Hi Marta, panel builders who fit out pumps, compressors and lifts keep asking us for a three-phase monitoring relay: a slim unit on the cabinet rail that drops the contactor before a motor runs backwards or burns out on two phases. It has to catch a lost phase, wrong sequence, asymmetry, voltage too high or too low, and wrong frequency, on 208 to 480 V networks at 50 or 60 Hz. These cabinets have no auxiliary supply, so it lives off the lines it watches, at 5 VA or less, and keeps going with one phase missing. If the unit itself loses power, that must count as a fault. We need two separate changeover outputs, 6 A at 250 V AC.

It hangs on a TH 35 x 7.5 rail (IEC 60715, 1 mm flange) on a flat mounting plate. Each place in the row is 22.5 mm wide, with neighbours touching on both sides. Keep it within 100 mm high, 110 mm deep and 150 g. The cover plate in front has a slot 46 mm high for the faces, centred on the rail. Fitters want screw terminals for 0.5 to 2.5 mm² copper. They tighten to as much as 1 N·m, and wires get pulled with 50 N. Hanging it should need no tool; taking it off may need a screwdriver and 25 N, but someone will lever at 100 N and it must survive. Cabinets reach 60 °C. Terminals are IP20, insulation to IEC 60664-1, category III, pollution degree 2 inside the case. From the open door you should see power, both outputs and four groups of fault. Settings mustn't get knocked, and people want to copy them from unit to unit, even before the cabinet is live.

Plan on 50,000 a year. We make control gear, and the toolroom can carry one tool per moulded shape, so no left and right versions of a part. Final assembly is by hand, without glue or loose screws.

# The design

**What the brief comes down to**

Three or four supply wires and two changeovers make ten connections. The terminals, two power relays and a mains supply must share a place 22.5 mm wide. At 480 V between lines, each line is 277 V from earth, so category III means a 4 kV impulse: 3 mm through air between lines, and 5.5 mm where the insulation protects people or separates the outputs from the logic.

The heaviest loads come from the fitter. An M3 screw at 1 N·m pulls about 1,000 / (0.2 × 3) = 1.7 kN. Plastic should not carry that.

**Ten connections in 22.5 mm**

Four poles in a row would leave 5.6 mm each, which the clamp's metal alone fills. Two in a row need five rows: at 11.25 mm a row around a 45 mm nose, the unit becomes 101 mm high, over the limit. Three in a row at 7.5 mm need four rows and give 90 mm. That makes twelve terminals, two of them spare. The rows step back, two above the nose and two below, so that every screw faces the fitter and every wire enters from above or below.

The 45 mm nose passes the 46 mm slot and stands 23.5 mm clear of the terminals' front ribs.

**A tub that opens sideways**

The relays settle the width. From the left: wall 1.2 mm, gap 0.35, relay 15.7, board 1.6, room for solder tails 2.45, cover 1.2. The sum is 22.5 mm.

A sleeve pushed on from the front would have to pass terminal blocks that are already soldered to the board and stand outside the case. Its draft would also take about 0.6 mm from each side at the front relay, which has 0.35 mm to spare. So the housing is a tub drawn across its width, with a cover on the right. The face, the rail hook and the board grooves all run along the draw. Boards and blocks slide in together.

Filling the case with resin would ease the insulation, but roughly 90 cm³ of free room at 1.5 g/cm³ adds about 135 g. Air gaps and moulded cells do the job instead.

**Clamping the wire without loading the plastic**

A screw that presses straight on the wire cuts strands and pushes its reaction into the carrier. I use a rising cage. The screw's tip bears on a fixed current bar, and the cage climbs the thread and squeezes the wire against the bar's other side. The force closes through metal.

The cage is 1 mm steel strip, 5.6 mm wide. Two overlapping flaps give 2 mm of thread, four turns at 0.5 mm pitch. It opens 3 mm and shuts fully. The bar is 0.8 mm tinned brass; its 1.2 mm leg gives 0.96 mm², or 6.3 A/mm² at 6 A.

Each polyamide carrier holds three poles. Its pockets stop the cages turning. A toe under the housing's roof in front and a step under a lip behind pass torque and wire pull to the housing, which spares the solder joints. Polyamide also stands the soldering better than the housing's PC-ABS would. The carrier is symmetrical, so one tool serves all four places. The flat bars are turned over for the lower rows.

**Holding the rail without rattle**

The hook overlaps the upper flange by 2 mm, and its slot narrows from 1.8 to 1.0 mm at the right side; draft widens it by up to 0.4 mm toward the left. The recess is 35.4 mm for the 35 mm rail.

Below, a moulded spring foot would sit bent for years at 60 °C and creep. I use an acetal slider with a steel spring. A straight slot in it would need clearance and leave the unit loose, so its nose is a 15 degree wedge that tightens 0.5 mm short of the stop, with 1.7 mm of overlap. The spring gives 5.6 N at the stop and 3.7 N/mm: 7.5 N on the rail, 16 N at the end of the 2.8 mm travel. A post on the housing seats the spring and is the hard stop both ways.

To hang the unit, the nose must start 4 mm in front of its seated place. With a square rear corner the mounting plate allows about 5 degrees of tilt, only 3.2 mm at the nose. Sloping the hook block back 1.5 mm allows 8 degrees and 4.9 mm.

**Living off the lines**

A capacitor dropper is simple, but two 0.4 W coils at 24 V take 33 mA, which is 16 VA at 480 V. A six-diode bridge and an off-line switcher should stay within 5 VA and run on two phases. The coils are energised while the supply is healthy, so a dead unit drops both outputs. The relays are bought, rated 12 A.

**Settings and lamps on a live face**

Dials get knocked, and each unit has to be set by eye. A tag memory written by a phone (NFC) can be copied, and the phone's field powers it in a dead cabinet. The aerial lies 5.9 mm behind the face, on a front board joined to the main board by a bought four-pin angled header.

The logic sits at mains potential, so the face must insulate. One clear polycarbonate guide brings seven lamps to the front, and a snap-in tab in the nose's top edge shows an eighth for pairing.

**How the pieces are made**

At 50,000 a year all plastics are injection moulded. Housing and cover are flame-retardant PC-ABS with 1.5 mm walls and 1.2 mm sides. The housing and the cover's bosses have 0.5 degree draft, and slides form the housing's windows. The carrier needs slides front and rear for screw bores and pockets. Cages, 600,000 a year, are grooved and folded from strip of their own width, tapped, case-hardened and plated. Bars are blanked, tumbled and tinned. Boards are FR-4 with 70 µm copper on the main one. Screws, relays, header and spring are catalogue or spring-maker's work.

**Order of assembly**

1. Run screws into cages, load three into each carrier from the rear, and press the bars in through them.
2. Solder relays, header and the four blocks to the main board, then the front board to the header.
3. Snap in the tab and push the light guide into its windows.
4. Slide the boards and blocks into the housing from the right, then the slider with its spring.
5. Snap on the cover. Its bosses hold the board, and its jaw and lip clasp the rear wall and slider.

**Check against the brief**

- Size: met at nominal, 22.5 × 90 × 99 mm. The width has no slack, so its tolerance is +0/−0.2 mm, on the carriers too. The relay has 0.35 mm to spare, but the carriers' skirts only 0.1 mm a side. At the lower limit they can touch both side walls, so their own 19.9 mm may only run downward, and this fit is to be tested. Moist polyamide grows by about 0.5%, or 0.1 mm here, which the carriers' sizes must allow for. Nose 45 mm: met, with about 0.3 mm at the tighter edge of the slot, as the rail sits 0.2 mm off the nose's centre.
- Mass: not shown. I estimate about 125 g against 150, but the model lacks the supply's and controller's components, whose weights must be added up.
- Rail: met at nominal, for the 1 mm flange only. The wedge's last 0.5 mm takes up just 0.5 × tan 15° = 0.13 mm of slack, so the tolerances must be summed. A 35 × 15 rail with a 1.5 mm flange does not fit.
- Hanging without tools: met. Release: 16 N of spring force at the end of the travel; friction comes on top and is to be tested. The eye lies inside the outline, so the screwdriver comes in from below.
- 100 N on the release: to be tested. The bar under the eye sees about 100 × 5 / 8 over 2.2 × 2.3² / 6, or 32 MPa.
- Wires: met, 3 mm opening for about 2 mm of wire at 2.5 mm², and it shuts fully on 0.5 mm². 1 N·m: open, and to be tested. The cage's floor may take a lasting set of a few hundredths of a millimetre, and its inner flap has only 0.5 mm of steel beside the tapping hole. The floor sees up to 1,700 × 4.6 / 8 over 5.6 × 1² / 6, or 1,050 MPa, far above the yield of DC01's core. Only the hardened case could carry that, so its depth and strength must be specified to suit, or a stronger steel chosen. On a plain floor the wire would hang on friction alone, so three grooves 0.2 mm deep run across it; they cost the floor about 5% of its stiffness.
- 50 N wire pull: to be tested. On a front upper terminal it acts 56 mm ahead of the rail, so the nose sees 50 × 56 / 35 = 80 N. The wedge holds if friction is about 0.1 or more on both its faces, but the pull also lifts the unit. It rises only 35.4 − 35 = 0.4 mm before the recess's lower edge meets the rail, which leaves 1.6 mm of the 2 mm hook behind the flange.
- IP20: met, openings to live metal at most 4.9 mm wide against the 12 mm test finger.
- Insulation: to be tested. Bars of neighbouring poles are 3.05 mm apart against 3.0 needed, which is little to spare. The front board lies 5.9 mm behind the face against 5.5, but lamps and solder stand in front of it, and the header's pins come to within 4.5 mm of the face. Air paths round the light guide and tab, and all creepage distances, must be worked out before release.
- Outputs 6 A at 250 V: the relays' 12 A covers the current, but not yet the heat at 60 °C. The rise in relays, bars and board must be calculated, then tested.
- Fault detection, the 208 to 480 V range, running on two phases and 60 °C: to be tested. 5 VA: to be tested, estimated just under 4.
- Power loss counts as a fault: met. Lamps: met, seven. Settings: met in principle; phone range to be tested.
- One tool per shape, no glue or loose screws: met.

Missed so far: the slider, tab, light guide and the carrier's skirt and wire entries are without draft, and housing and cover have sharp inside corners. The model has neither this draft nor these radii. Half a degree takes only 0.04 mm off a flank of the 4.5 mm deep slider, but some of these flanks are stops or keep the bars apart. The toolmaker and I must settle the parting lines, which flanks may give way, and radii that clear the boards and carriers, before steel is cut.

design.py (build123d, millimetres) builds the pieces and their assembly, and ends with product, the parts list, where each made piece names the folder of its shop programs. Its other words: bodies: what moves as one, the first standing still; joins: how the copies of a body hold; joints: a tree, each at 0 in the pose drawn; stops: copies that meet at the end of a range; couples: gears, screws, belts and cables; springs: their two ends; order: each copy with the way it comes from, and how far; show: about six seconds of the product at work; stands: false if it is held, hung or bolted down; mounted: what a wall, door or bench holds; yearly: how many are made in a year; spec: the ratings, loads, sizes and flows of such a product.

FILE: design.py
"""Three-phase monitoring relay for a 35 mm rail, set by NFC. The face lies at y = 0, the rail at the rear."""
import math

from build123d import *


# Housing: a tub that is drawn across the width and open on the right
WIDTH, HEIGHT, DEPTH = 22.5, 90, 99
HALF, MID = WIDTH / 2, HEIGHT / 2
NOSE_TOP, NOSE_R, EDGE_R = 67.5, 1, 0.5
WALL, SIDE, RIM = 1.5, 1.2, 1.1  # wall all round, side walls, wall beside the cover
INNER = HALF - SIDE
DRAFT, PLAY = 0.5, 0.1
LEAN = HALF * math.tan(math.radians(DRAFT))  # what the draft takes off at mid-width
SNAPS = [(11.8, NOSE_TOP), (81.3, HEIGHT)]  # y and z of the cover's upper windows
SNAP_L, SNAP_W, BARB = 7, 1.7, 0.5
CORE_HOLES, CORE_W, CORE_H = [(95.8, 87.3), (96.3, 67.2)], 1.5, 1.8  # in the hook block
LAMPS, LAMP_PITCH, LAMP_X, LAMP_W, LAMP_H = 7, 4.5, 9.6, 1.2, 1.9
TAB_W, TAB_H, TAB_D, STEM_W, STEM_H = 7.7, 1.1, 2.5, 2.2, 3.1
TAB_LEG, TAB_BARB, TAB_BARB_H = 10.4, 0.45, 1.3  # from the top down to the catch
PIPE_X, PIPE_W, PIPE_Z = -2.85, 2, 60  # the tab's light pipe, and the height of its lamp

# Seat for a top-hat rail IEC 60715 TH 35 x 7.5, with flanges 1 thick
RAIL, FLANGE = 35, 1
SEAT_Y, RECESS, HOOK = 94, 35.4, 2
RAIL_TOP, RAIL_LOW = MID + RECESS / 2, MID - RECESS / 2
HOOK_KNEE, HOOK_BACK = 78, 1.5  # the hook block slopes away, so that the unit tilts 8 degrees on a mounting plate
LEDGES, LEDGE_W = (0.75, 24.9), 3  # z of foot and ledge

# Rail slider
SLIDER_W, SLIDER_T, WING_W, WING_T = 13, 4.5, 16, 2.2
SLIDER_Y, CATCH, NOSE_LAND, TRAVEL = 93.9, 2.2, 1.9, 2.8
WEDGE, WEDGE_BACK = 15, 0.5  # angle of the nose, and how far short of its stop it wedges the flange
BED_Y, LIP_Y = SLIDER_Y - 0.3, SLIDER_Y + WING_T + 0.3
GUIDE_X, LIP_X = HALF - LEDGE_W, SLIDER_W / 2 + 0.2
JAW_X, JAW_Y, JAW_Z, JAW_T, WEB_X = 5, SEAT_Y - WALL - PLAY, 7, 1, 9.25  # the cover's jaw inside the rear wall, and its web to the lip
EYE_W, EYE_H, EYE_Z, EYE_TAB = 5, 1.8, 3.2, 5.8
RAMP_Y, RAMP_Z = 86, 5  # the housing's corner is cut back for a screwdriver
POST_X, POST_Z, POST_T, POCKET = 3.4, 9.5, 2.2, 3  # tip, top and thickness of the spring's post; width and depth of its pocket
SPRING_D, SPRING_WIRE, SPRING_L = 2.8, 0.5, 12

# Terminal carrier: y from its face, z from its inner side
PITCH, POLES = 7.5, 3
POLE_X = [(i - 1) * PITCH for i in range(POLES)]
BLOCK_D, BLOCK_H, FIRST_Y = 20.5, 11.25, 25.5
ROWS = [(FIRST_Y + i * BLOCK_D, NOSE_TOP + i * BLOCK_H) for i in range(2)]
STEP_Y, STEP_Z = 18.3, 8.25
SLANT_Y, SLANT_Z = 2.3, 6.5
RIB_OUT, RIB_W, RIB_Z = 2, 1.4, 9.2
ENTRY_W, ENTRY_Y, SLOT_W = 4.9, 4.5, 1.3
SCREW_Z, BORE_D, LIP = 4, 4.6, 2.6
FLOOR_Z, ROOM, THROAT_W, THROAT_FLAT = 9, 6.1, 3.6, 2
SKIRT_Y, SKIRT_END, SKIRT_H, SKIRT_T, CEILING, FOOT_H = 3.2, 12.5, 3, 0.85, 1, 4
PARTITION_X, TOE, TOE_GAP = 2.5, 1.2, WALL + 2 * LEAN

# Screw, cage and current bar
HEAD_D, HEAD_H, DOME = 5.2, 1.5, 0.9
CROSS, CROSS_H, SLIT_W, SLIT_H = [(1.3, 0.6), (3.2, 0.9)], 1.9, 0.9, 1.2  # cross recess H1, ISO 4757: length and width at floor and mouth
SCREW_TURNS = (25, -25, 0)
THREAD, LEAD, SHANK, HEAD_Y = 3, 0.5, 6, 4.5
CAGE_W, CAGE_T, CAGE_R, FLAP_GAP, FLAP_END = 5.6, 1, 0.5, 0.3, 1.75
OPENING, GAP = 3, 2.4  # the clamp wide open, and as drawn
GRIP, GRIP_PITCH = 0.3, 1.2  # grooves in the cage's floor: flank and pitch
STRIP, TONGUE_W, TIP_Z, LEG_W, BAR_R = 0.8, 2.9, 7.8, 1.2, 0.4
LEG_X, SHOULDER_H, BAR_BARB = 5.1, 1.4, 0.25
TAIL_FIRST, TAIL_PITCH, TAIL_OUT, TAIL_HOLE = 5, 5.6, 1.3, 1.6
BAR_Y, CAGE_TOP = HEAD_Y + SHANK + STRIP / 2, SCREW_Z + CAGE_W / 2
FLAP_Z = CAGE_T + OPENING + STRIP
CAGE_H = FLAP_Z + 2 * CAGE_T + FLAP_GAP

# Boards and what stands on them
BOARD_T, BOARD_X, FRONT_Y = 1.6, 6, 5.9  # the parts' sides lie at x = BOARD_X and y = FRONT_Y
FRONT_W, FRONT_H, GROOVE_PLAY, GROOVE_RIB = 19.4, 41.2, 0.3, 0.9
PEGS, PEG_D, PEG_HOLE, BOSS_D = [(13, 29.5), (52, 18), (72, 83), (74, 6.5)], 2, 2.4, 4.4
RELAYS = [(27.3, 33.1), (66.3, 21.85)]  # y of the middle, z of the common pin
RELAY_L, RELAY_W, RELAY_H, RELAY_END, RELAY_PIN, RELAY_HOLE = 29, 12.7, 15.7, 2.35, 1, 1.3
RELAY_PINS = {"A1": (3.75, 20.3), "A2": (-3.75, 20.3), "12": (3.75, 5.04), "11": (-3.75, 0), "14": (3.75, -5.04)}
HEADER_Y, HEADER_Z, HEADER_N, HEADER_P = 14.5, 54, 4, 2.54
HEADER_PIN, HEADER_HOLE, HEADER_BACK, HEADER_OUT, HEADER_TAIL = 0.64, 1, 1.5, 6, 3
GUIDE_Y, GUIDE_T, GUIDE_FEET = WALL + 0.05, 2.4, 34  # light guide; the header's pins pass behind it as the boards go in

LAMP_Z = [MID + (i - LAMPS // 2) * LAMP_PITCH for i in range(LAMPS)]
HEADER_ROW = [(i - (HEADER_N - 1) / 2) * HEADER_P for i in range(HEADER_N)]
HEADER_X = BOARD_X - HEADER_P / 2
DROPS = [TAIL_FIRST + (POLES - 1 - i) * TAIL_PITCH for i in range(POLES)]  # from carrier to tail, left pole first
BLOCKS = [(y, z, 1) for y, z in ROWS] + [(y, HEIGHT - z, -1) for y, z in ROWS]  # y, z, and the way the entries face
TAILS = [[(y + BAR_Y, z - up * drop) for drop in DROPS] for y, z, up in BLOCKS]
BOARD_PLANE = Plane((BOARD_X + BOARD_T, 0, 0), x_dir=(0, 1, 0), z_dir=(-1, 0, 0))
LOW = (Align.CENTER, Align.CENTER, Align.MIN)


def below(points):
    """The mirror image, in the lower half, of a run of (y, z) points."""
    return [(y, HEIGHT - z) for y, z in reversed(points)]


def block(xs, ys, zs):
    return Solid.make_box(xs[1] - xs[0], ys[1] - ys[0], zs[1] - zs[0], Plane((xs[0], ys[0], zs[0])))


def cross(length, width):
    a, b = length / 2, width / 2
    return [(a, -b), (a, b), (b, b), (b, a), (-b, a), (-b, b), (-a, b), (-a, -b), (-b, -b), (-b, -a), (b, -a), (b, -b)]


def drawn(points, to, start=HALF):
    """A (y, z) outline drawn along x, shrinking by the draft."""
    plane = Plane.YZ.offset(start)
    with BuildPart(mode=Mode.PRIVATE) as prism:
        with BuildSketch(plane):
            Polygon(*points, align=None)
        extrude(amount=to - start)
        draft(faces().filter_by(Axis.X, reverse=True), plane, math.copysign(DRAFT, to - start))
    return prism.part


# Outlines of the housing, seen from the side
NOTCHES = [(y + u + PLAY, z + v) for y, z in ROWS for u, v in
           ((BLOCK_D, 0), (BLOCK_D, STEP_Z + PLAY / 2), (STEP_Y, STEP_Z + PLAY / 2), (STEP_Y, BLOCK_H))]
HOOK_LINE = [(DEPTH - HOOK_BACK, HEIGHT), (DEPTH, HOOK_KNEE), (DEPTH, RAIL_TOP), (DEPTH - WALL, RAIL_TOP - HOOK), (SEAT_Y + FLANGE + 0.8, RAIL_TOP - HOOK),
             (SEAT_Y + FLANGE + 0.2, RAIL_TOP - HOOK + 0.6), (SEAT_Y + FLANGE, RAIL_TOP), (SEAT_Y, RAIL_TOP)]  # its slot tapers onto the flange
OUTSIDE = [(0, NOSE_TOP), *NOTCHES, *HOOK_LINE, (SEAT_Y, 0), *below(NOTCHES), (0, HEIGHT - NOSE_TOP)]
HOOK_ROOM = [(SEAT_Y, RAIL_TOP + WALL), (DEPTH - WALL, RAIL_TOP + WALL), (DEPTH - WALL, HOOK_KNEE), (DEPTH - HOOK_BACK - SIDE, HEIGHT - WALL), (SEAT_Y, HEIGHT - WALL)]
CHANNEL = [(RAMP_Y, -1), (RAMP_Y, 0), (BED_Y, RAMP_Z), (BED_Y, RAIL_LOW + 1), (LIP_Y, RAIL_LOW + 1), (LIP_Y, -1)]
LIP_BACK = [(LIP_Y + WALL - 1, RAIL_LOW), (LIP_Y + WALL, RAIL_LOW - 1), (LIP_Y + WALL, 0)]  # chamfered to pass the flange


def room_outline():
    """The inside: ribs for the front board, a ledge and a shelf for each carrier, and grooves for the tab's head and barb."""
    top, half = NOSE_TOP - WALL, []
    for y in (FRONT_Y - GROOVE_PLAY - GROOVE_RIB, FRONT_Y + BOARD_T + GROOVE_PLAY):
        half += [(y, top), (y, top - WALL), (y + GROOVE_RIB, top - WALL), (y + GROOVE_RIB, top)]
    for y, z in ROWS:
        ledge, shelf, riser = y + SKIRT_Y - 2 * PLAY, y + SKIRT_END + 2 * PLAY, y + BLOCK_D + PLAY + WALL
        half += [(ledge, z - WALL), (ledge, z + 1), (shelf, z + 1), (shelf, z - WALL), (riser, z - WALL), (riser, z + BLOCK_H - WALL)]
    head = [(WALL, top + 0.5), (half[0][0], top + 0.5)]
    rear = [(SEAT_Y - WALL, HEIGHT - WALL), (SEAT_Y - WALL, RAMP_Z + 1), (RAMP_Y - 0.5, WALL)]
    catch = NOSE_TOP - TAB_LEG + PLAY
    groove = [(WALL, HEIGHT - top), (WALL, catch - 1.8), (WALL - 0.5, catch - 1.8), (WALL - 0.5, catch), (WALL, catch)]
    return head + half[1:] + rear + below(half) + groove


def cover_outline():
    inset = RIM + PLAY
    half = [(WALL + PLAY, NOSE_TOP - inset), (FIRST_Y + SKIRT_Y, NOSE_TOP - inset), (FIRST_Y + SKIRT_Y, NOSE_TOP),
            *NOTCHES[:-1], (NOTCHES[-1][0], HEIGHT - inset)]
    rear = [(SEAT_Y - inset, HEIGHT - inset), (SEAT_Y - inset, RAIL_LOW), *LIP_BACK, (RAMP_Y, 0), (RAMP_Y, inset)]
    return half + rear + below(half)


def cover_web(play=0):
    """Ties the cover's jaw to its lip, through a notch in the rear wall"""
    return block((WEB_X - play, HALF), (JAW_Y - JAW_T, LIP_Y + WALL / 3), (JAW_Z - play, RAIL_LOW + play))


def tab_front(play=0, top=0):
    """The T of the tab, in x and z from the middle of the nose's top edge."""
    right = [(TAB_W / 2 + play, top), (TAB_W / 2 + play, -TAB_H), (STEM_W / 2 + play, -TAB_H), (STEM_W / 2 + play, -STEM_H - play)]
    with BuildSketch(mode=Mode.PRIVATE) as tee:
        Polygon(*right, *[(-x, z) for x, z in reversed(right)], align=None)
        fillet(vertices().group_by(Axis.Y)[1].sort_by(Axis.X)[1:3], 0.7)
    return tee.sketch


def face_windows():
    """The lamp windows and the tab's notch."""
    with BuildPart(mode=Mode.PRIVATE) as windows:
        with BuildSketch(Plane.XZ.offset(1)):
            with Locations(*[(LAMP_X, z) for z in LAMP_Z]):
                Rectangle(LAMP_W + 2 * PLAY, LAMP_H + 2 * PLAY)
            with Locations((0, NOSE_TOP - LEAN)):
                add(tab_front(PLAY, top=0.5))
        extrude(amount=-1 - TAB_D - 2 * PLAY)
    return windows.part


def snap_windows(out=1):
    """The two upper windows for the cover's barbs."""
    return [block((INNER + PLAY - SNAP_W, INNER + PLAY), (y - SNAP_L / 2, y + SNAP_L / 2), (z - WALL - 0.2, z + out)) for y, z in SNAPS]


def ledges(xs):
    return [block(xs, (SEAT_Y - 0.3, DEPTH), (z - WALL / 2, z + WALL / 2)) for z in LEDGES]


def spring_post():
    """Seat of the spring and stop of the slider; its ramp compresses the spring as the slider goes in"""
    root, tip, low = BED_Y - 0.3, SLIDER_Y + POCKET - 0.3, POST_Z - POST_T
    with BuildPart(mode=Mode.PRIVATE) as post:
        add(drawn([(root, low), (tip, low), (tip, POST_Z), (root, POST_Z)], POST_X, -GUIDE_X))
        chamfer(faces().sort_by(Axis.X)[-1].edges().sort_by(Axis.Z)[-1], POST_T - 0.5)
    return post.part


def tab_rib():
    """Stands behind the tab's light pipe, so that the tab cannot rock off its barb"""
    y, z, root = TAB_D + PLAY, PIPE_Z + 1, NOSE_TOP - 1.5 * WALL
    return drawn([(y, z), (y + 1, z), (y + 1, z + 1), (FRONT_Y - 0.5, root - 1.2), (FRONT_Y - 0.5, root), (FRONT_Y - 1, root), (y, z + 1.3)],
                 PIPE_X + PIPE_W / 2, -INNER)


def make_housing():
    with BuildPart() as housing:
        add(drawn(OUTSIDE, -HALF))
        fillet(edges().filter_by(lambda e: e.center().Y < 1 and abs(e.center().X) < 1), NOSE_R)
        sides = faces().filter_by(Axis.X).edges()
        fillet([e for e in sides if e.center().Y < 1], EDGE_R)
        add(ledges((-HALF, -GUIDE_X)))
        with BuildSketch(Plane.YZ.offset(-LIP_X)):  # the slider's left guide
            Polygon((BED_Y, 0), (BED_Y, RAIL_LOW), *LIP_BACK, align=None)
        extrude(amount=-LEDGE_W, dir=(1, 0, 0))
        add(drawn(CHANNEL, -GUIDE_X), mode=Mode.SUBTRACT)
        add(spring_post())
        add([drawn(room_outline(), -INNER), drawn(HOOK_ROOM, -INNER), cover_web(PLAY)], mode=Mode.SUBTRACT)
        add(tab_rib())
        for y, z in ROWS:  # level seats for the carriers, on the edge of the side wall
            seat = block((-HALF, -INNER), (y + SKIRT_Y, y + SKIRT_END), (z - WALL, z))
            add([seat, seat.mirror(Plane.XY.offset(MID))])
        with BuildSketch(Plane.YZ.offset(INNER)):  # rebate for the cover
            Polygon(*cover_outline(), align=None)
            offset(amount=PLAY, kind=Kind.INTERSECTION)
        extrude(amount=SIDE, mode=Mode.SUBTRACT)
        with BuildSketch(Plane.YZ.offset(-HALF)):
            with Locations(*CORE_HOLES):
                Rectangle(CORE_W, CORE_H)
        extrude(amount=SIDE, mode=Mode.SUBTRACT)
        add(face_windows(), mode=Mode.SUBTRACT)
        for window in snap_windows():
            add([window, window.mirror(Plane.XY.offset(MID))], mode=Mode.SUBTRACT)
        for y, z in PEGS:  # cross-shaped posts under the main board
            add(drawn([(y + u, z + v) for u, v in cross(BOSS_D, 1.25)], BOARD_X, -INNER))
        with BuildSketch(Plane.YZ.offset(-INNER)):
            with Locations(*PEGS):
                Circle(PEG_D / 2 + 0.15)
        extrude(amount=INNER + BOARD_X + BOARD_T + 1.2, taper=DRAFT)
    return housing.part


def make_cover():
    """Closes the right side; its jaw and lip clasp the housing's rear wall and the slider's right wing"""
    with BuildPart() as cover:
        for y, z in SNAPS:
            tip, end = z - RIM + BARB, INNER - SNAP_W + 0.25
            with BuildSketch(Plane.XZ.offset(-y)):
                Polygon((INNER, tip), (INNER - 0.4, tip), (end, tip - 1.05), (end, tip - 2.1), (INNER, tip - 2.1), align=None)
            extrude(amount=SNAP_L / 2 - 0.2, both=True)
        mirror(about=Plane.XY.offset(MID))
        with BuildSketch(Plane.YZ.offset(INNER)):
            Polygon(*cover_outline(), align=None)
        extrude(amount=SIDE)
        add(ledges((GUIDE_X, HALF)))
        add(drawn([(LIP_Y, 0), (LIP_Y, RAIL_LOW), *LIP_BACK], LIP_X, INNER))
        top = HEIGHT - WALL - 3 * PLAY
        add([drawn([(JAW_Y - JAW_T, JAW_Z), (JAW_Y, JAW_Z), (JAW_Y, top), (JAW_Y - JAW_T, top)], JAW_X, INNER), cover_web()])
        with BuildSketch(Plane.YZ.offset(BOARD_X + BOARD_T)):  # bosses that hold the main board on its posts
            with Locations(*PEGS):
                Circle(BOSS_D / 2)
                Circle(PEG_HOLE / 2, mode=Mode.SUBTRACT)
        extrude(amount=INNER + PLAY - BOARD_X - BOARD_T, taper=-DRAFT)  # widens toward the cover and runs into it
    return cover.part


def pockets():
    """Closed all round, so that they take the screws' torque; loaded from the rear, where they run 5 past the open cage"""
    with BuildPart(mode=Mode.PRIVATE) as rooms:
        with BuildSketch(Plane.XZ.offset(-BLOCK_D)):
            with Locations(*[(x, SCREW_Z) for x in POLE_X]):
                Rectangle(ROOM, ROOM)
        extrude(amount=BLOCK_D - LIP, taper=DRAFT)
    return rooms.part


def skirt():
    """A cell round each bar that laps inside the side wall and the cover; its toe hooks under the housing, its feet stand on the board"""
    side, front, back = INNER - PLAY, SKIRT_Y + SKIRT_T, SKIRT_END - SKIRT_T
    with BuildPart(mode=Mode.PRIVATE) as cells:
        add([block((-side, side), (SKIRT_Y, SKIRT_END), (-SKIRT_H, 0)), block((-BOARD_X, BOARD_X), (SKIRT_Y, SKIRT_END), (-FOOT_H, 0)),
             block((-side, side), (SKIRT_Y - TOE, SKIRT_Y), (-SKIRT_H, -TOE_GAP))])
        for xs in ((SKIRT_T - side, -PARTITION_X - SKIRT_T), (-PARTITION_X, PARTITION_X), (PARTITION_X + SKIRT_T, side - SKIRT_T)):
            add(block(xs, (front, back), (-FOOT_H, -CEILING)), mode=Mode.SUBTRACT)
    return cells.part


def make_carrier():
    with BuildPart() as carrier:
        with BuildSketch(*[Plane.YZ.offset((i - POLES / 2) * PITCH) for i in range(POLES + 1)]):  # ribs between the screws
            Polygon((-RIB_OUT, 0), (SLANT_Y, 0), (SLANT_Y, RIB_Z), (-RIB_OUT, SLANT_Z), align=None)
            fillet(vertices().group_by(Axis.X)[0].sort_by(Axis.Y)[-1], 1.5)
        extrude(amount=RIB_W / 2, both=True)
        fillet(faces().filter_by(Axis.X).edges().filter_by(lambda e: e.center().Y < 1 and e.center().Z > 1), EDGE_R)
        with BuildSketch(Plane.YZ):
            Polygon((0, 0), (BLOCK_D, 0), (BLOCK_D, STEP_Z), (STEP_Y, STEP_Z), (STEP_Y, BLOCK_H), (SLANT_Y, BLOCK_H), (0, SLANT_Z), align=None)
        extrude(amount=HALF, both=True)
        with BuildSketch():
            Rectangle(WIDTH, 2 * BLOCK_D)
        extrude(amount=BLOCK_H + 1, taper=DRAFT, mode=Mode.INTERSECT)
        add(skirt())
        add(pockets(), mode=Mode.SUBTRACT)
        for x in POLE_X:
            add(block((x - ENTRY_W / 2, x + ENTRY_W / 2), (ENTRY_Y, BLOCK_D), (FLOOR_Z, BLOCK_H)), mode=Mode.SUBTRACT)
            # The bar's slot, in which its tip ends below a finger's reach, and the wire's funnel, which is flush with the bar
            with Locations((x, BAR_Y, -CEILING)):
                Box(TONGUE_W + PLAY, STRIP + PLAY, CEILING + FLOOR_Z, align=LOW, mode=Mode.SUBTRACT)
            for z, w, d in ((CAGE_TOP, THROAT_W, OPENING), (FLOOR_Z, ENTRY_W, OPENING + 1)):
                right = [(THROAT_FLAT / 2, 0), (w / 2, (w - THROAT_FLAT) / 2), (w / 2, d)]
                with BuildSketch(Plane((x, BAR_Y + STRIP / 2, z))):
                    Polygon(*right, *[(-u, v) for u, v in reversed(right)], align=None)
            loft(mode=Mode.SUBTRACT)
        for x in (-PITCH / 2, PITCH / 2):  # creepage slots
            add(block((x - SLOT_W / 2, x + SLOT_W / 2), (ENTRY_Y, BLOCK_D), (STEP_Z, BLOCK_H)), mode=Mode.SUBTRACT)
        with BuildSketch(Plane.XZ):
            with Locations(*[(x, SCREW_Z) for x in POLE_X]):
                Circle(BORE_D / 2)
        extrude(amount=-LIP - 0.2, mode=Mode.SUBTRACT)
    return carrier.part


def make_screw():
    """Bought; takes a cross driver of size 1, or a blade 0.8 x 4."""
    top = HEAD_H + DOME
    with BuildPart() as screw:
        with BuildSketch(Plane.XZ):
            with BuildLine():
                Polyline((0, top), (0, -SHANK), (THREAD / 2 - 0.3, -SHANK), (THREAD / 2, 0.3 - SHANK), (THREAD / 2, 0), (HEAD_D / 2, 0), (HEAD_D / 2, HEAD_H))
                TangentArc((0, top), (HEAD_D / 2, HEAD_H), tangent=(1, 0))
            make_face()
        revolve(axis=Axis.Z)
        for z, size in zip((top - CROSS_H, top), CROSS):
            with BuildSketch(Plane.XY.offset(z)):
                Polygon(*cross(*size), align=None)
        loft(mode=Mode.SUBTRACT)
        with Locations((0, 0, top - CROSS_H)):
            Cone(0.5, 0.9, CROSS_H, align=LOW, mode=Mode.SUBTRACT)  # room for the driver's core
        with Locations((0, 0, top - SLIT_H)):
            Box(HEAD_D + 1, SLIT_W, top, align=LOW, mode=Mode.SUBTRACT)
    return screw.part

def cage_line():
    """The middle of the cage's strip, in x and z: inner flap, wall, floor, wall, outer flap."""
    wall, floor, inner, outer = (CAGE_W - CAGE_T) / 2, CAGE_T / 2, FLAP_Z + CAGE_T / 2, CAGE_H - CAGE_T / 2
    return [(FLAP_END, inner), (-wall, inner), (-wall, floor), (wall, floor), (wall, outer), (-CAGE_W / 2 + PLAY, outer)]


def make_cage():
    """A rising clamp folded from strip, with grooves across its floor, and tapped through both of its flaps"""
    with BuildPart() as cage:
        with BuildSketch(Plane.XZ):
            with BuildLine():
                FilletPolyline(*cage_line(), radius=CAGE_R + CAGE_T / 2)
            trace(line_width=CAGE_T)
        extrude(amount=CAGE_W / 2, both=True)
        with Locations((0, 0, CAGE_H)):
            Hole(THREAD / 2, CAGE_H - FLAP_Z + CAGE_R)
        with BuildSketch(Plane.YZ):  # V-grooves across the wire, within the floor's flat part
            with Locations((0, CAGE_T)):
                with GridLocations(GRIP_PITCH, 0, 3, 1):
                    Rectangle(GRIP, GRIP, rotation=45)
        extrude(amount=CAGE_W / 2 - CAGE_T - CAGE_R - PLAY, both=True, mode=Mode.SUBTRACT)
    return cage.part

def bar_flank(leg):
    """One edge of a bar from its tip to its leg, which lies at x = leg: a barb, then a shoulder to press on or, stepping out, to stop on the carrier."""
    w, h, top, low = TONGUE_W / 2, LEG_W / 2, -CEILING, -CEILING - SHOULDER_H
    tongue = [(w, TIP_Z), (w, top + 1.8), (w + BAR_BARB, top + 1), (w, top + 0.6)]
    return tongue + [(x, top if leg > 0 else low) for x in (w, leg + h)]


def bar_outline(pole):
    """Tongue, leg and solder tail; x from the pole's axis, y from the carrier's inner side. The outer legs step in, away from the seams."""
    leg, drop, h = (pole - 1) * (LEG_X - PITCH), DROPS[pole], LEG_W / 2
    tail = BOARD_X + BOARD_T + TAIL_OUT - POLE_X[pole]
    foot = [(leg + h, h - drop), (tail, h - drop), (tail, -h - drop), (leg - h, -h - drop)]
    return bar_flank(leg) + foot + [(-x, y) for x, y in reversed(bar_flank(-leg))]


def make_bar(pole):
    """A flat current bar; turned over, it serves the lower rows"""
    with BuildPart() as bar:
        with BuildSketch():
            Polygon(*bar_outline(pole), align=None)
            fillet(vertices(), BAR_R)
        extrude(amount=STRIP / 2, both=True)
    return bar.part


def make_tab():
    with BuildPart() as tab:
        with BuildSketch(Plane.XZ):
            add(tab_front())
        extrude(amount=-TAB_D)
        fillet(edges().filter_by(Axis.X).group_by(Axis.Z)[-1].sort_by(Axis.Y)[0], NOSE_R)
        end = -TAB_LEG - TAB_BARB_H
        with BuildSketch(Plane.YZ):  # snap leg
            Polygon((WALL, -STEM_H), (WALL, -TAB_LEG), (WALL - TAB_BARB, -TAB_LEG), (WALL - TAB_BARB, -TAB_LEG - 0.3), (WALL, end), (TAB_D, end), (TAB_D, -STEM_H), align=None)
        extrude(amount=STEM_W / 2, both=True)
        prism, half = PIPE_Z - NOSE_TOP + LEAN, (TAB_D - WALL) / 2
        with BuildSketch(Plane.YZ.offset(PIPE_X)):  # light pipe; its 45 degree foot turns the lamp's light up into the head
            Polygon((WALL, -TAB_H), (WALL, prism + half), (TAB_D, prism - half), (TAB_D, -TAB_H), align=None)
        extrude(amount=PIPE_W / 2, both=True)
    return tab.part


def make_light_guide():
    """Seven fingers; behind the wall a block for each that gathers its lamp's light, a rail, and two feet that stand on the front board."""
    back, left = GUIDE_Y + GUIDE_T, LAMP_X - 3
    with BuildPart() as guide:
        with BuildSketch(*[Plane.XY.offset(z) for z in LAMP_Z]):
            Polygon((LAMP_X - LAMP_W / 2, 0), (LAMP_X + LAMP_W / 2, 0), (LAMP_X + LAMP_W / 2, GUIDE_Y), (INNER - PLAY, GUIDE_Y), (LAMP_X, back),
                    (left, back), (left, GUIDE_Y), (LAMP_X - LAMP_W / 2, GUIDE_Y), align=None)
        extrude(amount=LAMP_H / 2, both=True)
        add(block((left, left + SIDE), (GUIDE_Y, back), (MID - GUIDE_FEET / 2, MID + GUIDE_FEET / 2)))
        for z in (MID - GUIDE_FEET / 2, MID + GUIDE_FEET / 2):
            add(block((left, left + SIDE), (GUIDE_Y, FRONT_Y - 0.05), (z - SIDE / 2, z + SIDE / 2)))
    return guide.part


def make_slider():
    """Passes the rail's lower flange with a 45 degree lead-in, then wedges it onto the seat; y from the face that runs on the housing"""
    edge, gap, slope = RAIL_TOP - RAIL, SEAT_Y + FLANGE - LIP_Y + WING_T, math.tan(math.radians(WEDGE))
    top, tip = edge + 0.2, edge + CATCH
    mouth, root = (gap + slope * (z - edge - WEDGE_BACK) for z in (tip - 0.3, top))
    with BuildPart() as slider:
        with BuildSketch(Plane.YZ):
            Polygon((0, 0), (WING_T, 0), (WING_T, EYE_TAB), (SLIDER_T, EYE_TAB), (SLIDER_T, tip - SLIDER_T + NOSE_LAND), (NOSE_LAND, tip),
                    (mouth + 0.3, tip), (mouth, tip - 0.3), (root, top), (0, top), align=None)
        extrude(amount=SLIDER_W / 2, both=True)
        add(block((-WING_W / 2, WING_W / 2), (0, WING_T), (0, top)))
        with BuildSketch(Plane.XZ):
            with Locations((0, POST_Z + SPRING_L)):  # the spring's pocket
                Rectangle(POCKET, SPRING_L, align=(Align.CENTER, Align.MAX))
            with Locations((POST_X + 0.3, POST_Z - POST_T)):  # groove for the post; its flanks are the stops
                Rectangle(WING_W, POST_T + TRAVEL, align=(Align.MAX, Align.MIN))
            with Locations((0, RAIL_LOW - 1.5)):  # cored out
                with GridLocations(8, 0, 2, 1):
                    Rectangle(2.4, 12, align=(Align.CENTER, Align.MAX))
                Rectangle(POCKET, 2.7, align=(Align.CENTER, Align.MAX))
        extrude(amount=-POCKET, mode=Mode.SUBTRACT)
        with BuildSketch(Plane.XZ):
            with Locations((0, EYE_Z)):
                RectangleRounded(EYE_W, EYE_H, 0.4)
        extrude(amount=-SLIDER_T, mode=Mode.SUBTRACT)
    return slider.part


def make_spring():
    with BuildPart() as spring:
        Cylinder(SPRING_D / 2, SPRING_L, align=LOW)
        Cylinder(SPRING_D / 2 - SPRING_WIRE, SPRING_L, align=LOW, mode=Mode.SUBTRACT)
    return spring.part


def board_outline():
    """The main board's edge in y and z; it keeps clear of the housing's walls, the carriers' skirts and the cover's jaw."""
    rear, half = JAW_Y - JAW_T - 0.4, [(FRONT_Y + 2 * BOARD_T, NOSE_TOP - SKIRT_H - 0.2)]
    for y, z in ROWS:
        half += [(y + BLOCK_D + 2.3, z - SKIRT_H - 0.2), (y + BLOCK_D + 2.3, z + BLOCK_H - SKIRT_H - 0.2)]
    return half + [(rear, half[-1][1]), (rear, RAMP_Z + 2), (RAMP_Y, HEIGHT - half[-1][1])] + below(half)


def make_main_board():
    """Supply, dividers, controller and output relays. Its y is the product's -z"""
    holes = {PEG_HOLE: PEGS, TAIL_HOLE: sum(TAILS, []), HEADER_HOLE: [(HEADER_Y, HEADER_Z + s) for s in HEADER_ROW],
             RELAY_HOLE: [(y + u, z + v) for y, z in RELAYS for u, v in RELAY_PINS.values()]}
    with BuildPart() as board:
        with BuildSketch():
            Polygon(*[(y, -z) for y, z in board_outline()], align=None)
            fillet(vertices(), 1)
            for d, places in holes.items():
                with Locations(*[(y, -z) for y, z in places]):
                    Circle(d / 2, mode=Mode.SUBTRACT)
        extrude(amount=BOARD_T)
    return board.part


def make_front_board():
    """Aerial, tag memory and lamps"""
    with BuildPart() as board:
        with BuildSketch():
            RectangleRounded(FRONT_W, FRONT_H, 1)
            with Locations(*[(HEADER_X, HEADER_Z - MID + s) for s in HEADER_ROW]):
                Circle(HEADER_HOLE / 2, mode=Mode.SUBTRACT)
        extrude(amount=BOARD_T)
    return board.part


def make_relay():
    """Bought; origin on the board, level with the common pin"""
    with BuildPart() as relay:
        with Locations((0, RELAY_L / 2 - RELAY_END - RELAY_PINS["A1"][1])):
            Box(RELAY_W, RELAY_L, RELAY_H, align=LOW)
        with BuildSketch():
            with Locations(*[(u, -v) for u, v in RELAY_PINS.values()]):
                Circle(RELAY_PIN / 2)
        extrude(amount=-BOARD_T - TAIL_OUT)
    return relay.part


def make_header_pin():
    """One pin of the bought angled header; origin on the main board, tip toward -x"""
    h, rise, reach = HEADER_PIN / 2, HEADER_P / 2, HEADER_BACK + HEADER_P + HEADER_OUT
    with BuildPart() as pin:
        add([block((-h, h), (-h, h), (-HEADER_TAIL, rise + h)), block((-reach, h), (-h, h), (rise - h, rise + h))])
    return pin.part


def make_header_bar():
    with BuildPart() as bar:
        with BuildSketch(Plane((-HEADER_BACK, 0, HEADER_P / 2), x_dir=(0, 1, 0), z_dir=(1, 0, 0))):
            Rectangle(HEADER_N * HEADER_P, HEADER_P)
            with GridLocations(HEADER_P, 0, HEADER_N, 1):
                Rectangle(HEADER_PIN - 0.04, HEADER_PIN - 0.04, mode=Mode.SUBTRACT)
        extrude(amount=-HEADER_P)
    return bar.part


def on_board(y, z):
    return BOARD_PLANE.location * Location((y, -z, BOARD_T))


# The twelve poles: x of the axis, y of the carrier's face, z of the axis, and the way the entry faces
TERMINALS = [(x, y, z + up * SCREW_Z, up) for y, z, up in BLOCKS for x in POLE_X]
SPRING_AT = (0, SLIDER_Y + POCKET / 2, POST_Z)

if __name__ == "__main__":
    carrier, screw, cage, relay, pin = make_carrier(), make_screw(), make_cage(), make_relay(), make_header_pin()
    long_bar, middle_bar, short_bar = (make_bar(pole) for pole in range(POLES))
    assembly = Compound(children=[
        Location((0, 0, 0)) * make_housing(),  # Housing-1
        Location((0, 0, 0)) * make_cover(),  # Cover-1
        *[Location((0, y, z), (0, 90 - 90 * up, 0)) * carrier for y, z, up in BLOCKS],  # Carrier
        *[Location((x, y + HEAD_Y, z), (90, 0, 90 + SCREW_TURNS[i % POLES])) * screw for i, (x, y, z, up) in enumerate(TERMINALS)],  # Screw
        *[Location((x, y + BAR_Y + STRIP / 2 + GAP + CAGE_T, z), (90, 0, 0)) * cage for x, y, z, up in TERMINALS],  # Cage
        *[Location((POLE_X[0], y + BAR_Y, z), (90 * up, 0, 0)) * long_bar for y, z, up in BLOCKS],  # Long bar
        *[Location((POLE_X[1], y + BAR_Y, z), (90 * up, 0, 0)) * middle_bar for y, z, up in BLOCKS],  # Middle bar
        *[Location((POLE_X[2], y + BAR_Y, z), (90 * up, 0, 0)) * short_bar for y, z, up in BLOCKS],  # Short bar
        BOARD_PLANE.location * make_main_board(),  # Main board-1
        *[on_board(y, z) * relay for y, z in RELAYS],  # Relay
        on_board(HEADER_Y, HEADER_Z) * make_header_bar(),  # Header bar-1
        *[on_board(HEADER_Y, HEADER_Z + s) * pin for s in HEADER_ROW],  # Header pin
        Location((0, FRONT_Y + BOARD_T, MID), (90, 0, 0)) * make_front_board(),  # Front board-1
        Location((0, 0, 0)) * make_light_guide(),  # Light guide-1
        Location((0, LEAN, NOSE_TOP - LEAN)) * make_tab(),  # Tab-1
        Location((0, SLIDER_Y, 0)) * make_slider(),  # Slider-1
        Location(SPRING_AT) * make_spring(),  # Spring-1
    ])

NUMBERS = range(1, len(TERMINALS) + 1)
BARS = [f"{size} bar-{n}" for n in range(1, len(BLOCKS) + 1) for size in ("Long", "Middle", "Short")]
PINS = [f"Header pin-{n}" for n in range(1, HEADER_N + 1)]
OPEN, SHUT = (GAP - OPENING) / LEAD * 360, GAP / LEAD * 360
DARK = "#313745 plastic"
HEADER = "right-angle board-to-board pin strip, 4 ways at 2.54 mm, 3 A"


def block_steps(k):
    """Screws into cages, both into the carrier from the rear, then the bars through the cages."""
    inward, steps = [0, 0, -BLOCKS[k][2]], []
    poles = range(k * POLES + 1, (k + 1) * POLES + 1)
    for n in poles:
        steps += [{"group": f"clamp {n}", "steps": [{"put": [f"Cage-{n}"]}, {"put": [f"Screw-{n}"], "from": [0, -1, 0], "travel": 10}]}]
    return steps + [{"group": f"block {k + 1}", "steps": [
        {"put": [f"Carrier-{k + 1}"]},
        *[{"put": [f"@clamp {n}"], "from": [0, 1, 0], "travel": BLOCK_D} for n in poles],
        *[{"put": [BARS[n - 1]], "from": inward, "travel": 14} for n in reversed(poles)]]}]


product = {
    "name": "Three-phase monitoring relay",
    "yearly": 50000,
    "pieces": {
        "Housing": {"folder": "housing", "material": "PC-ABS V0", "finish": DARK},
        "Cover": {"folder": "cover", "material": "PC-ABS V0", "finish": DARK},
        "Carrier": {"folder": "carrier", "material": "PA6 V0", "finish": DARK},
        "Screw": {"bought": "terminal screw M3 x 6, pan head 5.2 with cross recess H1 and slot, class 10.9", "material": "steel", "finish": "zinc steel",
                  "threads": [{"male": True, "d": THREAD, "pitch": LEAD, "from": [0, 0, 0], "to": [0, 0, -SHANK]}]},
        "Cage": {"folder": "cage", "material": "steel DC01", "finish": "zinc steel",
                 "threads": [{"male": False, "d": THREAD, "pitch": LEAD, "from": [0, 0, FLAP_Z], "to": [0, 0, CAGE_H]}]},
        "Long bar": {"folder": "long_bar", "material": "brass C260", "finish": "tin"},
        "Middle bar": {"folder": "middle_bar", "material": "brass C260", "finish": "tin"},
        "Short bar": {"folder": "short_bar", "material": "brass C260", "finish": "tin"},
        "Main board": {"folder": "main_board", "material": "FR4", "finish": "green"},
        "Front board": {"folder": "front_board", "material": "FR4", "finish": "green"},
        "Light guide": {"folder": "light_guide", "material": "PC V0", "finish": "#b4b7bd translucent plastic"},
        "Tab": {"folder": "tab", "material": "PC V0", "finish": "#c4c5cb translucent plastic"},
        "Slider": {"folder": "slider", "material": "acetal (POM)", "finish": DARK},
        "Spring": {"folder": "spring", "material": "spring steel", "finish": "spring steel"},
        "Relay": {"bought": "PCB relay 29 x 12.7 x 15.7, coil 24 V DC 0.4 W, one changeover 12 A 250 V AC", "finish": "black plastic", "grams": 14},
        "Header bar": {"bought": HEADER, "material": "pbt, glass-filled", "finish": "black plastic", "grams": 0.08},
        "Header pin": {"bought": HEADER, "material": "brass, gold flash", "finish": "gold", "grams": 0.05},
    },
    "bodies": {"frame": ["Housing-1"], "slider": ["Slider-1"],
               **{f"screw {n}": [f"Screw-{n}"] for n in NUMBERS}, **{f"cage {n}": [f"Cage-{n}"] for n in NUMBERS}},
    # The barbs of the bars bite into the carriers; the header's pins come pressed into their bar
    "joins": [["Cover-1", "Housing-1", "snap"], ["Tab-1", "Housing-1", "snap"],
              *[[bar, f"Carrier-{i // POLES + 1}", "press"] for i, bar in enumerate(BARS)],
              *[[part, "Main board-1", "solder"] for part in (*BARS, "Relay-1", "Relay-2", *PINS)],
              *[[pin, "Front board-1", "solder"] for pin in PINS], *[[pin, "Header bar-1", "press"] for pin in PINS]],
    "joints": [
        {"name": "release", "type": "slide", "on": "frame", "moves": "slider", "at": [0, SLIDER_Y, POST_Z], "axis": [0, 0, -1], "range": [0, TRAVEL]},
        *[{"name": f"screw {n}", "type": "hinge", "on": "frame", "moves": f"screw {n}", "at": [x, y + HEAD_Y, z], "axis": [0, 1, 0], "range": [OPEN, SHUT]}
          for n, (x, y, z, up) in zip(NUMBERS, TERMINALS)],
        *[{"name": f"clamp {n}", "type": "slide", "on": "frame", "moves": f"cage {n}", "at": [x, y + BAR_Y, z], "axis": [0, -1, 0], "range": [GAP - OPENING, GAP]}
          for n, (x, y, z, up) in zip(NUMBERS, TERMINALS)]],
    # The thread locks itself (3.4 degrees of lead). With a wire in it, a clamp stops on the wire
    "couples": [{"follows": f"clamp {n}", "drive": f"screw {n}", "ratio": LEAD / 360, "between": [f"Cage-{n}", f"Screw-{n}"]} for n in NUMBERS],
    "stops": [*[{"joint": "release", "at": at, "between": ["Slider-1", "Housing-1"]} for at in (0, TRAVEL)],
              *[{"joint": f"clamp {n}", "at": at, "between": [f"Cage-{n}", BARS[n - 1]]} for n in NUMBERS for at in (GAP - OPENING, GAP)]],
    "springs": [{"copy": "Spring-1", "from": ["frame", list(SPRING_AT)], "to": ["slider", [*SPRING_AT[:2], POST_Z + SPRING_L]]}],
    "order": [
        *[step for k in range(len(BLOCKS)) for step in block_steps(k)],
        {"group": "electronics", "steps": [
            {"put": ["Main board-1"]},
            {"put": ["Relay-1", "Relay-2"], "from": [-1, 0, 0], "travel": 10},
            {"put": ["Header bar-1", *PINS], "from": [-1, 0, 0], "travel": 10},
            *[{"put": [f"@block {k + 1}"], "from": [-1, 0, 0], "travel": 30} for k in range(len(BLOCKS))],
            {"put": ["Front board-1"], "from": [0, -1, 0], "travel": 10}]},
        # The spring goes in at its free length, and the post's ramp brings it to the length drawn
        {"group": "latch", "steps": [{"put": ["Slider-1"]}, {"put": ["Spring-1"], "from": [0, -1, 0], "travel": 6}]},
        {"put": ["Housing-1"]},
        {"put": ["Tab-1"], "from": [0, 0, 1], "travel": 15},
        {"put": ["Light guide-1"], "path": [[0, 2, 0], [10, 0, 0]]},
        {"put": ["@electronics"], "from": [1, 0, 0], "travel": 30},
        {"put": ["@latch"], "from": [1, 0, 0], "travel": 25},
        {"put": ["Cover-1"], "from": [1, 0, 0], "travel": 10}],
    "show": [{"move": {"release": TRAVEL}, "seconds": 0.7}, {"move": {"release": 0}, "seconds": 0.4},
             {"move": {f"screw {n}": SHUT for n in NUMBERS}, "seconds": 3}, {"light": True, "seconds": 2}],
    "stands": False,
    "mounted": ["Housing-1"],  # the rail holds it by the housing's hook and the slider's nose
    "spec": {"size": [WIDTH, DEPTH, HEIGHT], "grams": 125, "volts": 480, "watts": 2, "ip": 20, "ambient": 60,
             "loads": [{"joint": "screw 1", "newton_metres": 1}, {"on": "Screw-1", "newtons": 50, "way": [0, 1, 0]},
                       {"on": "Cage-1", "newtons": 50, "way": [0, 0, 1]}, {"joint": "release", "newtons": 100}]},
}
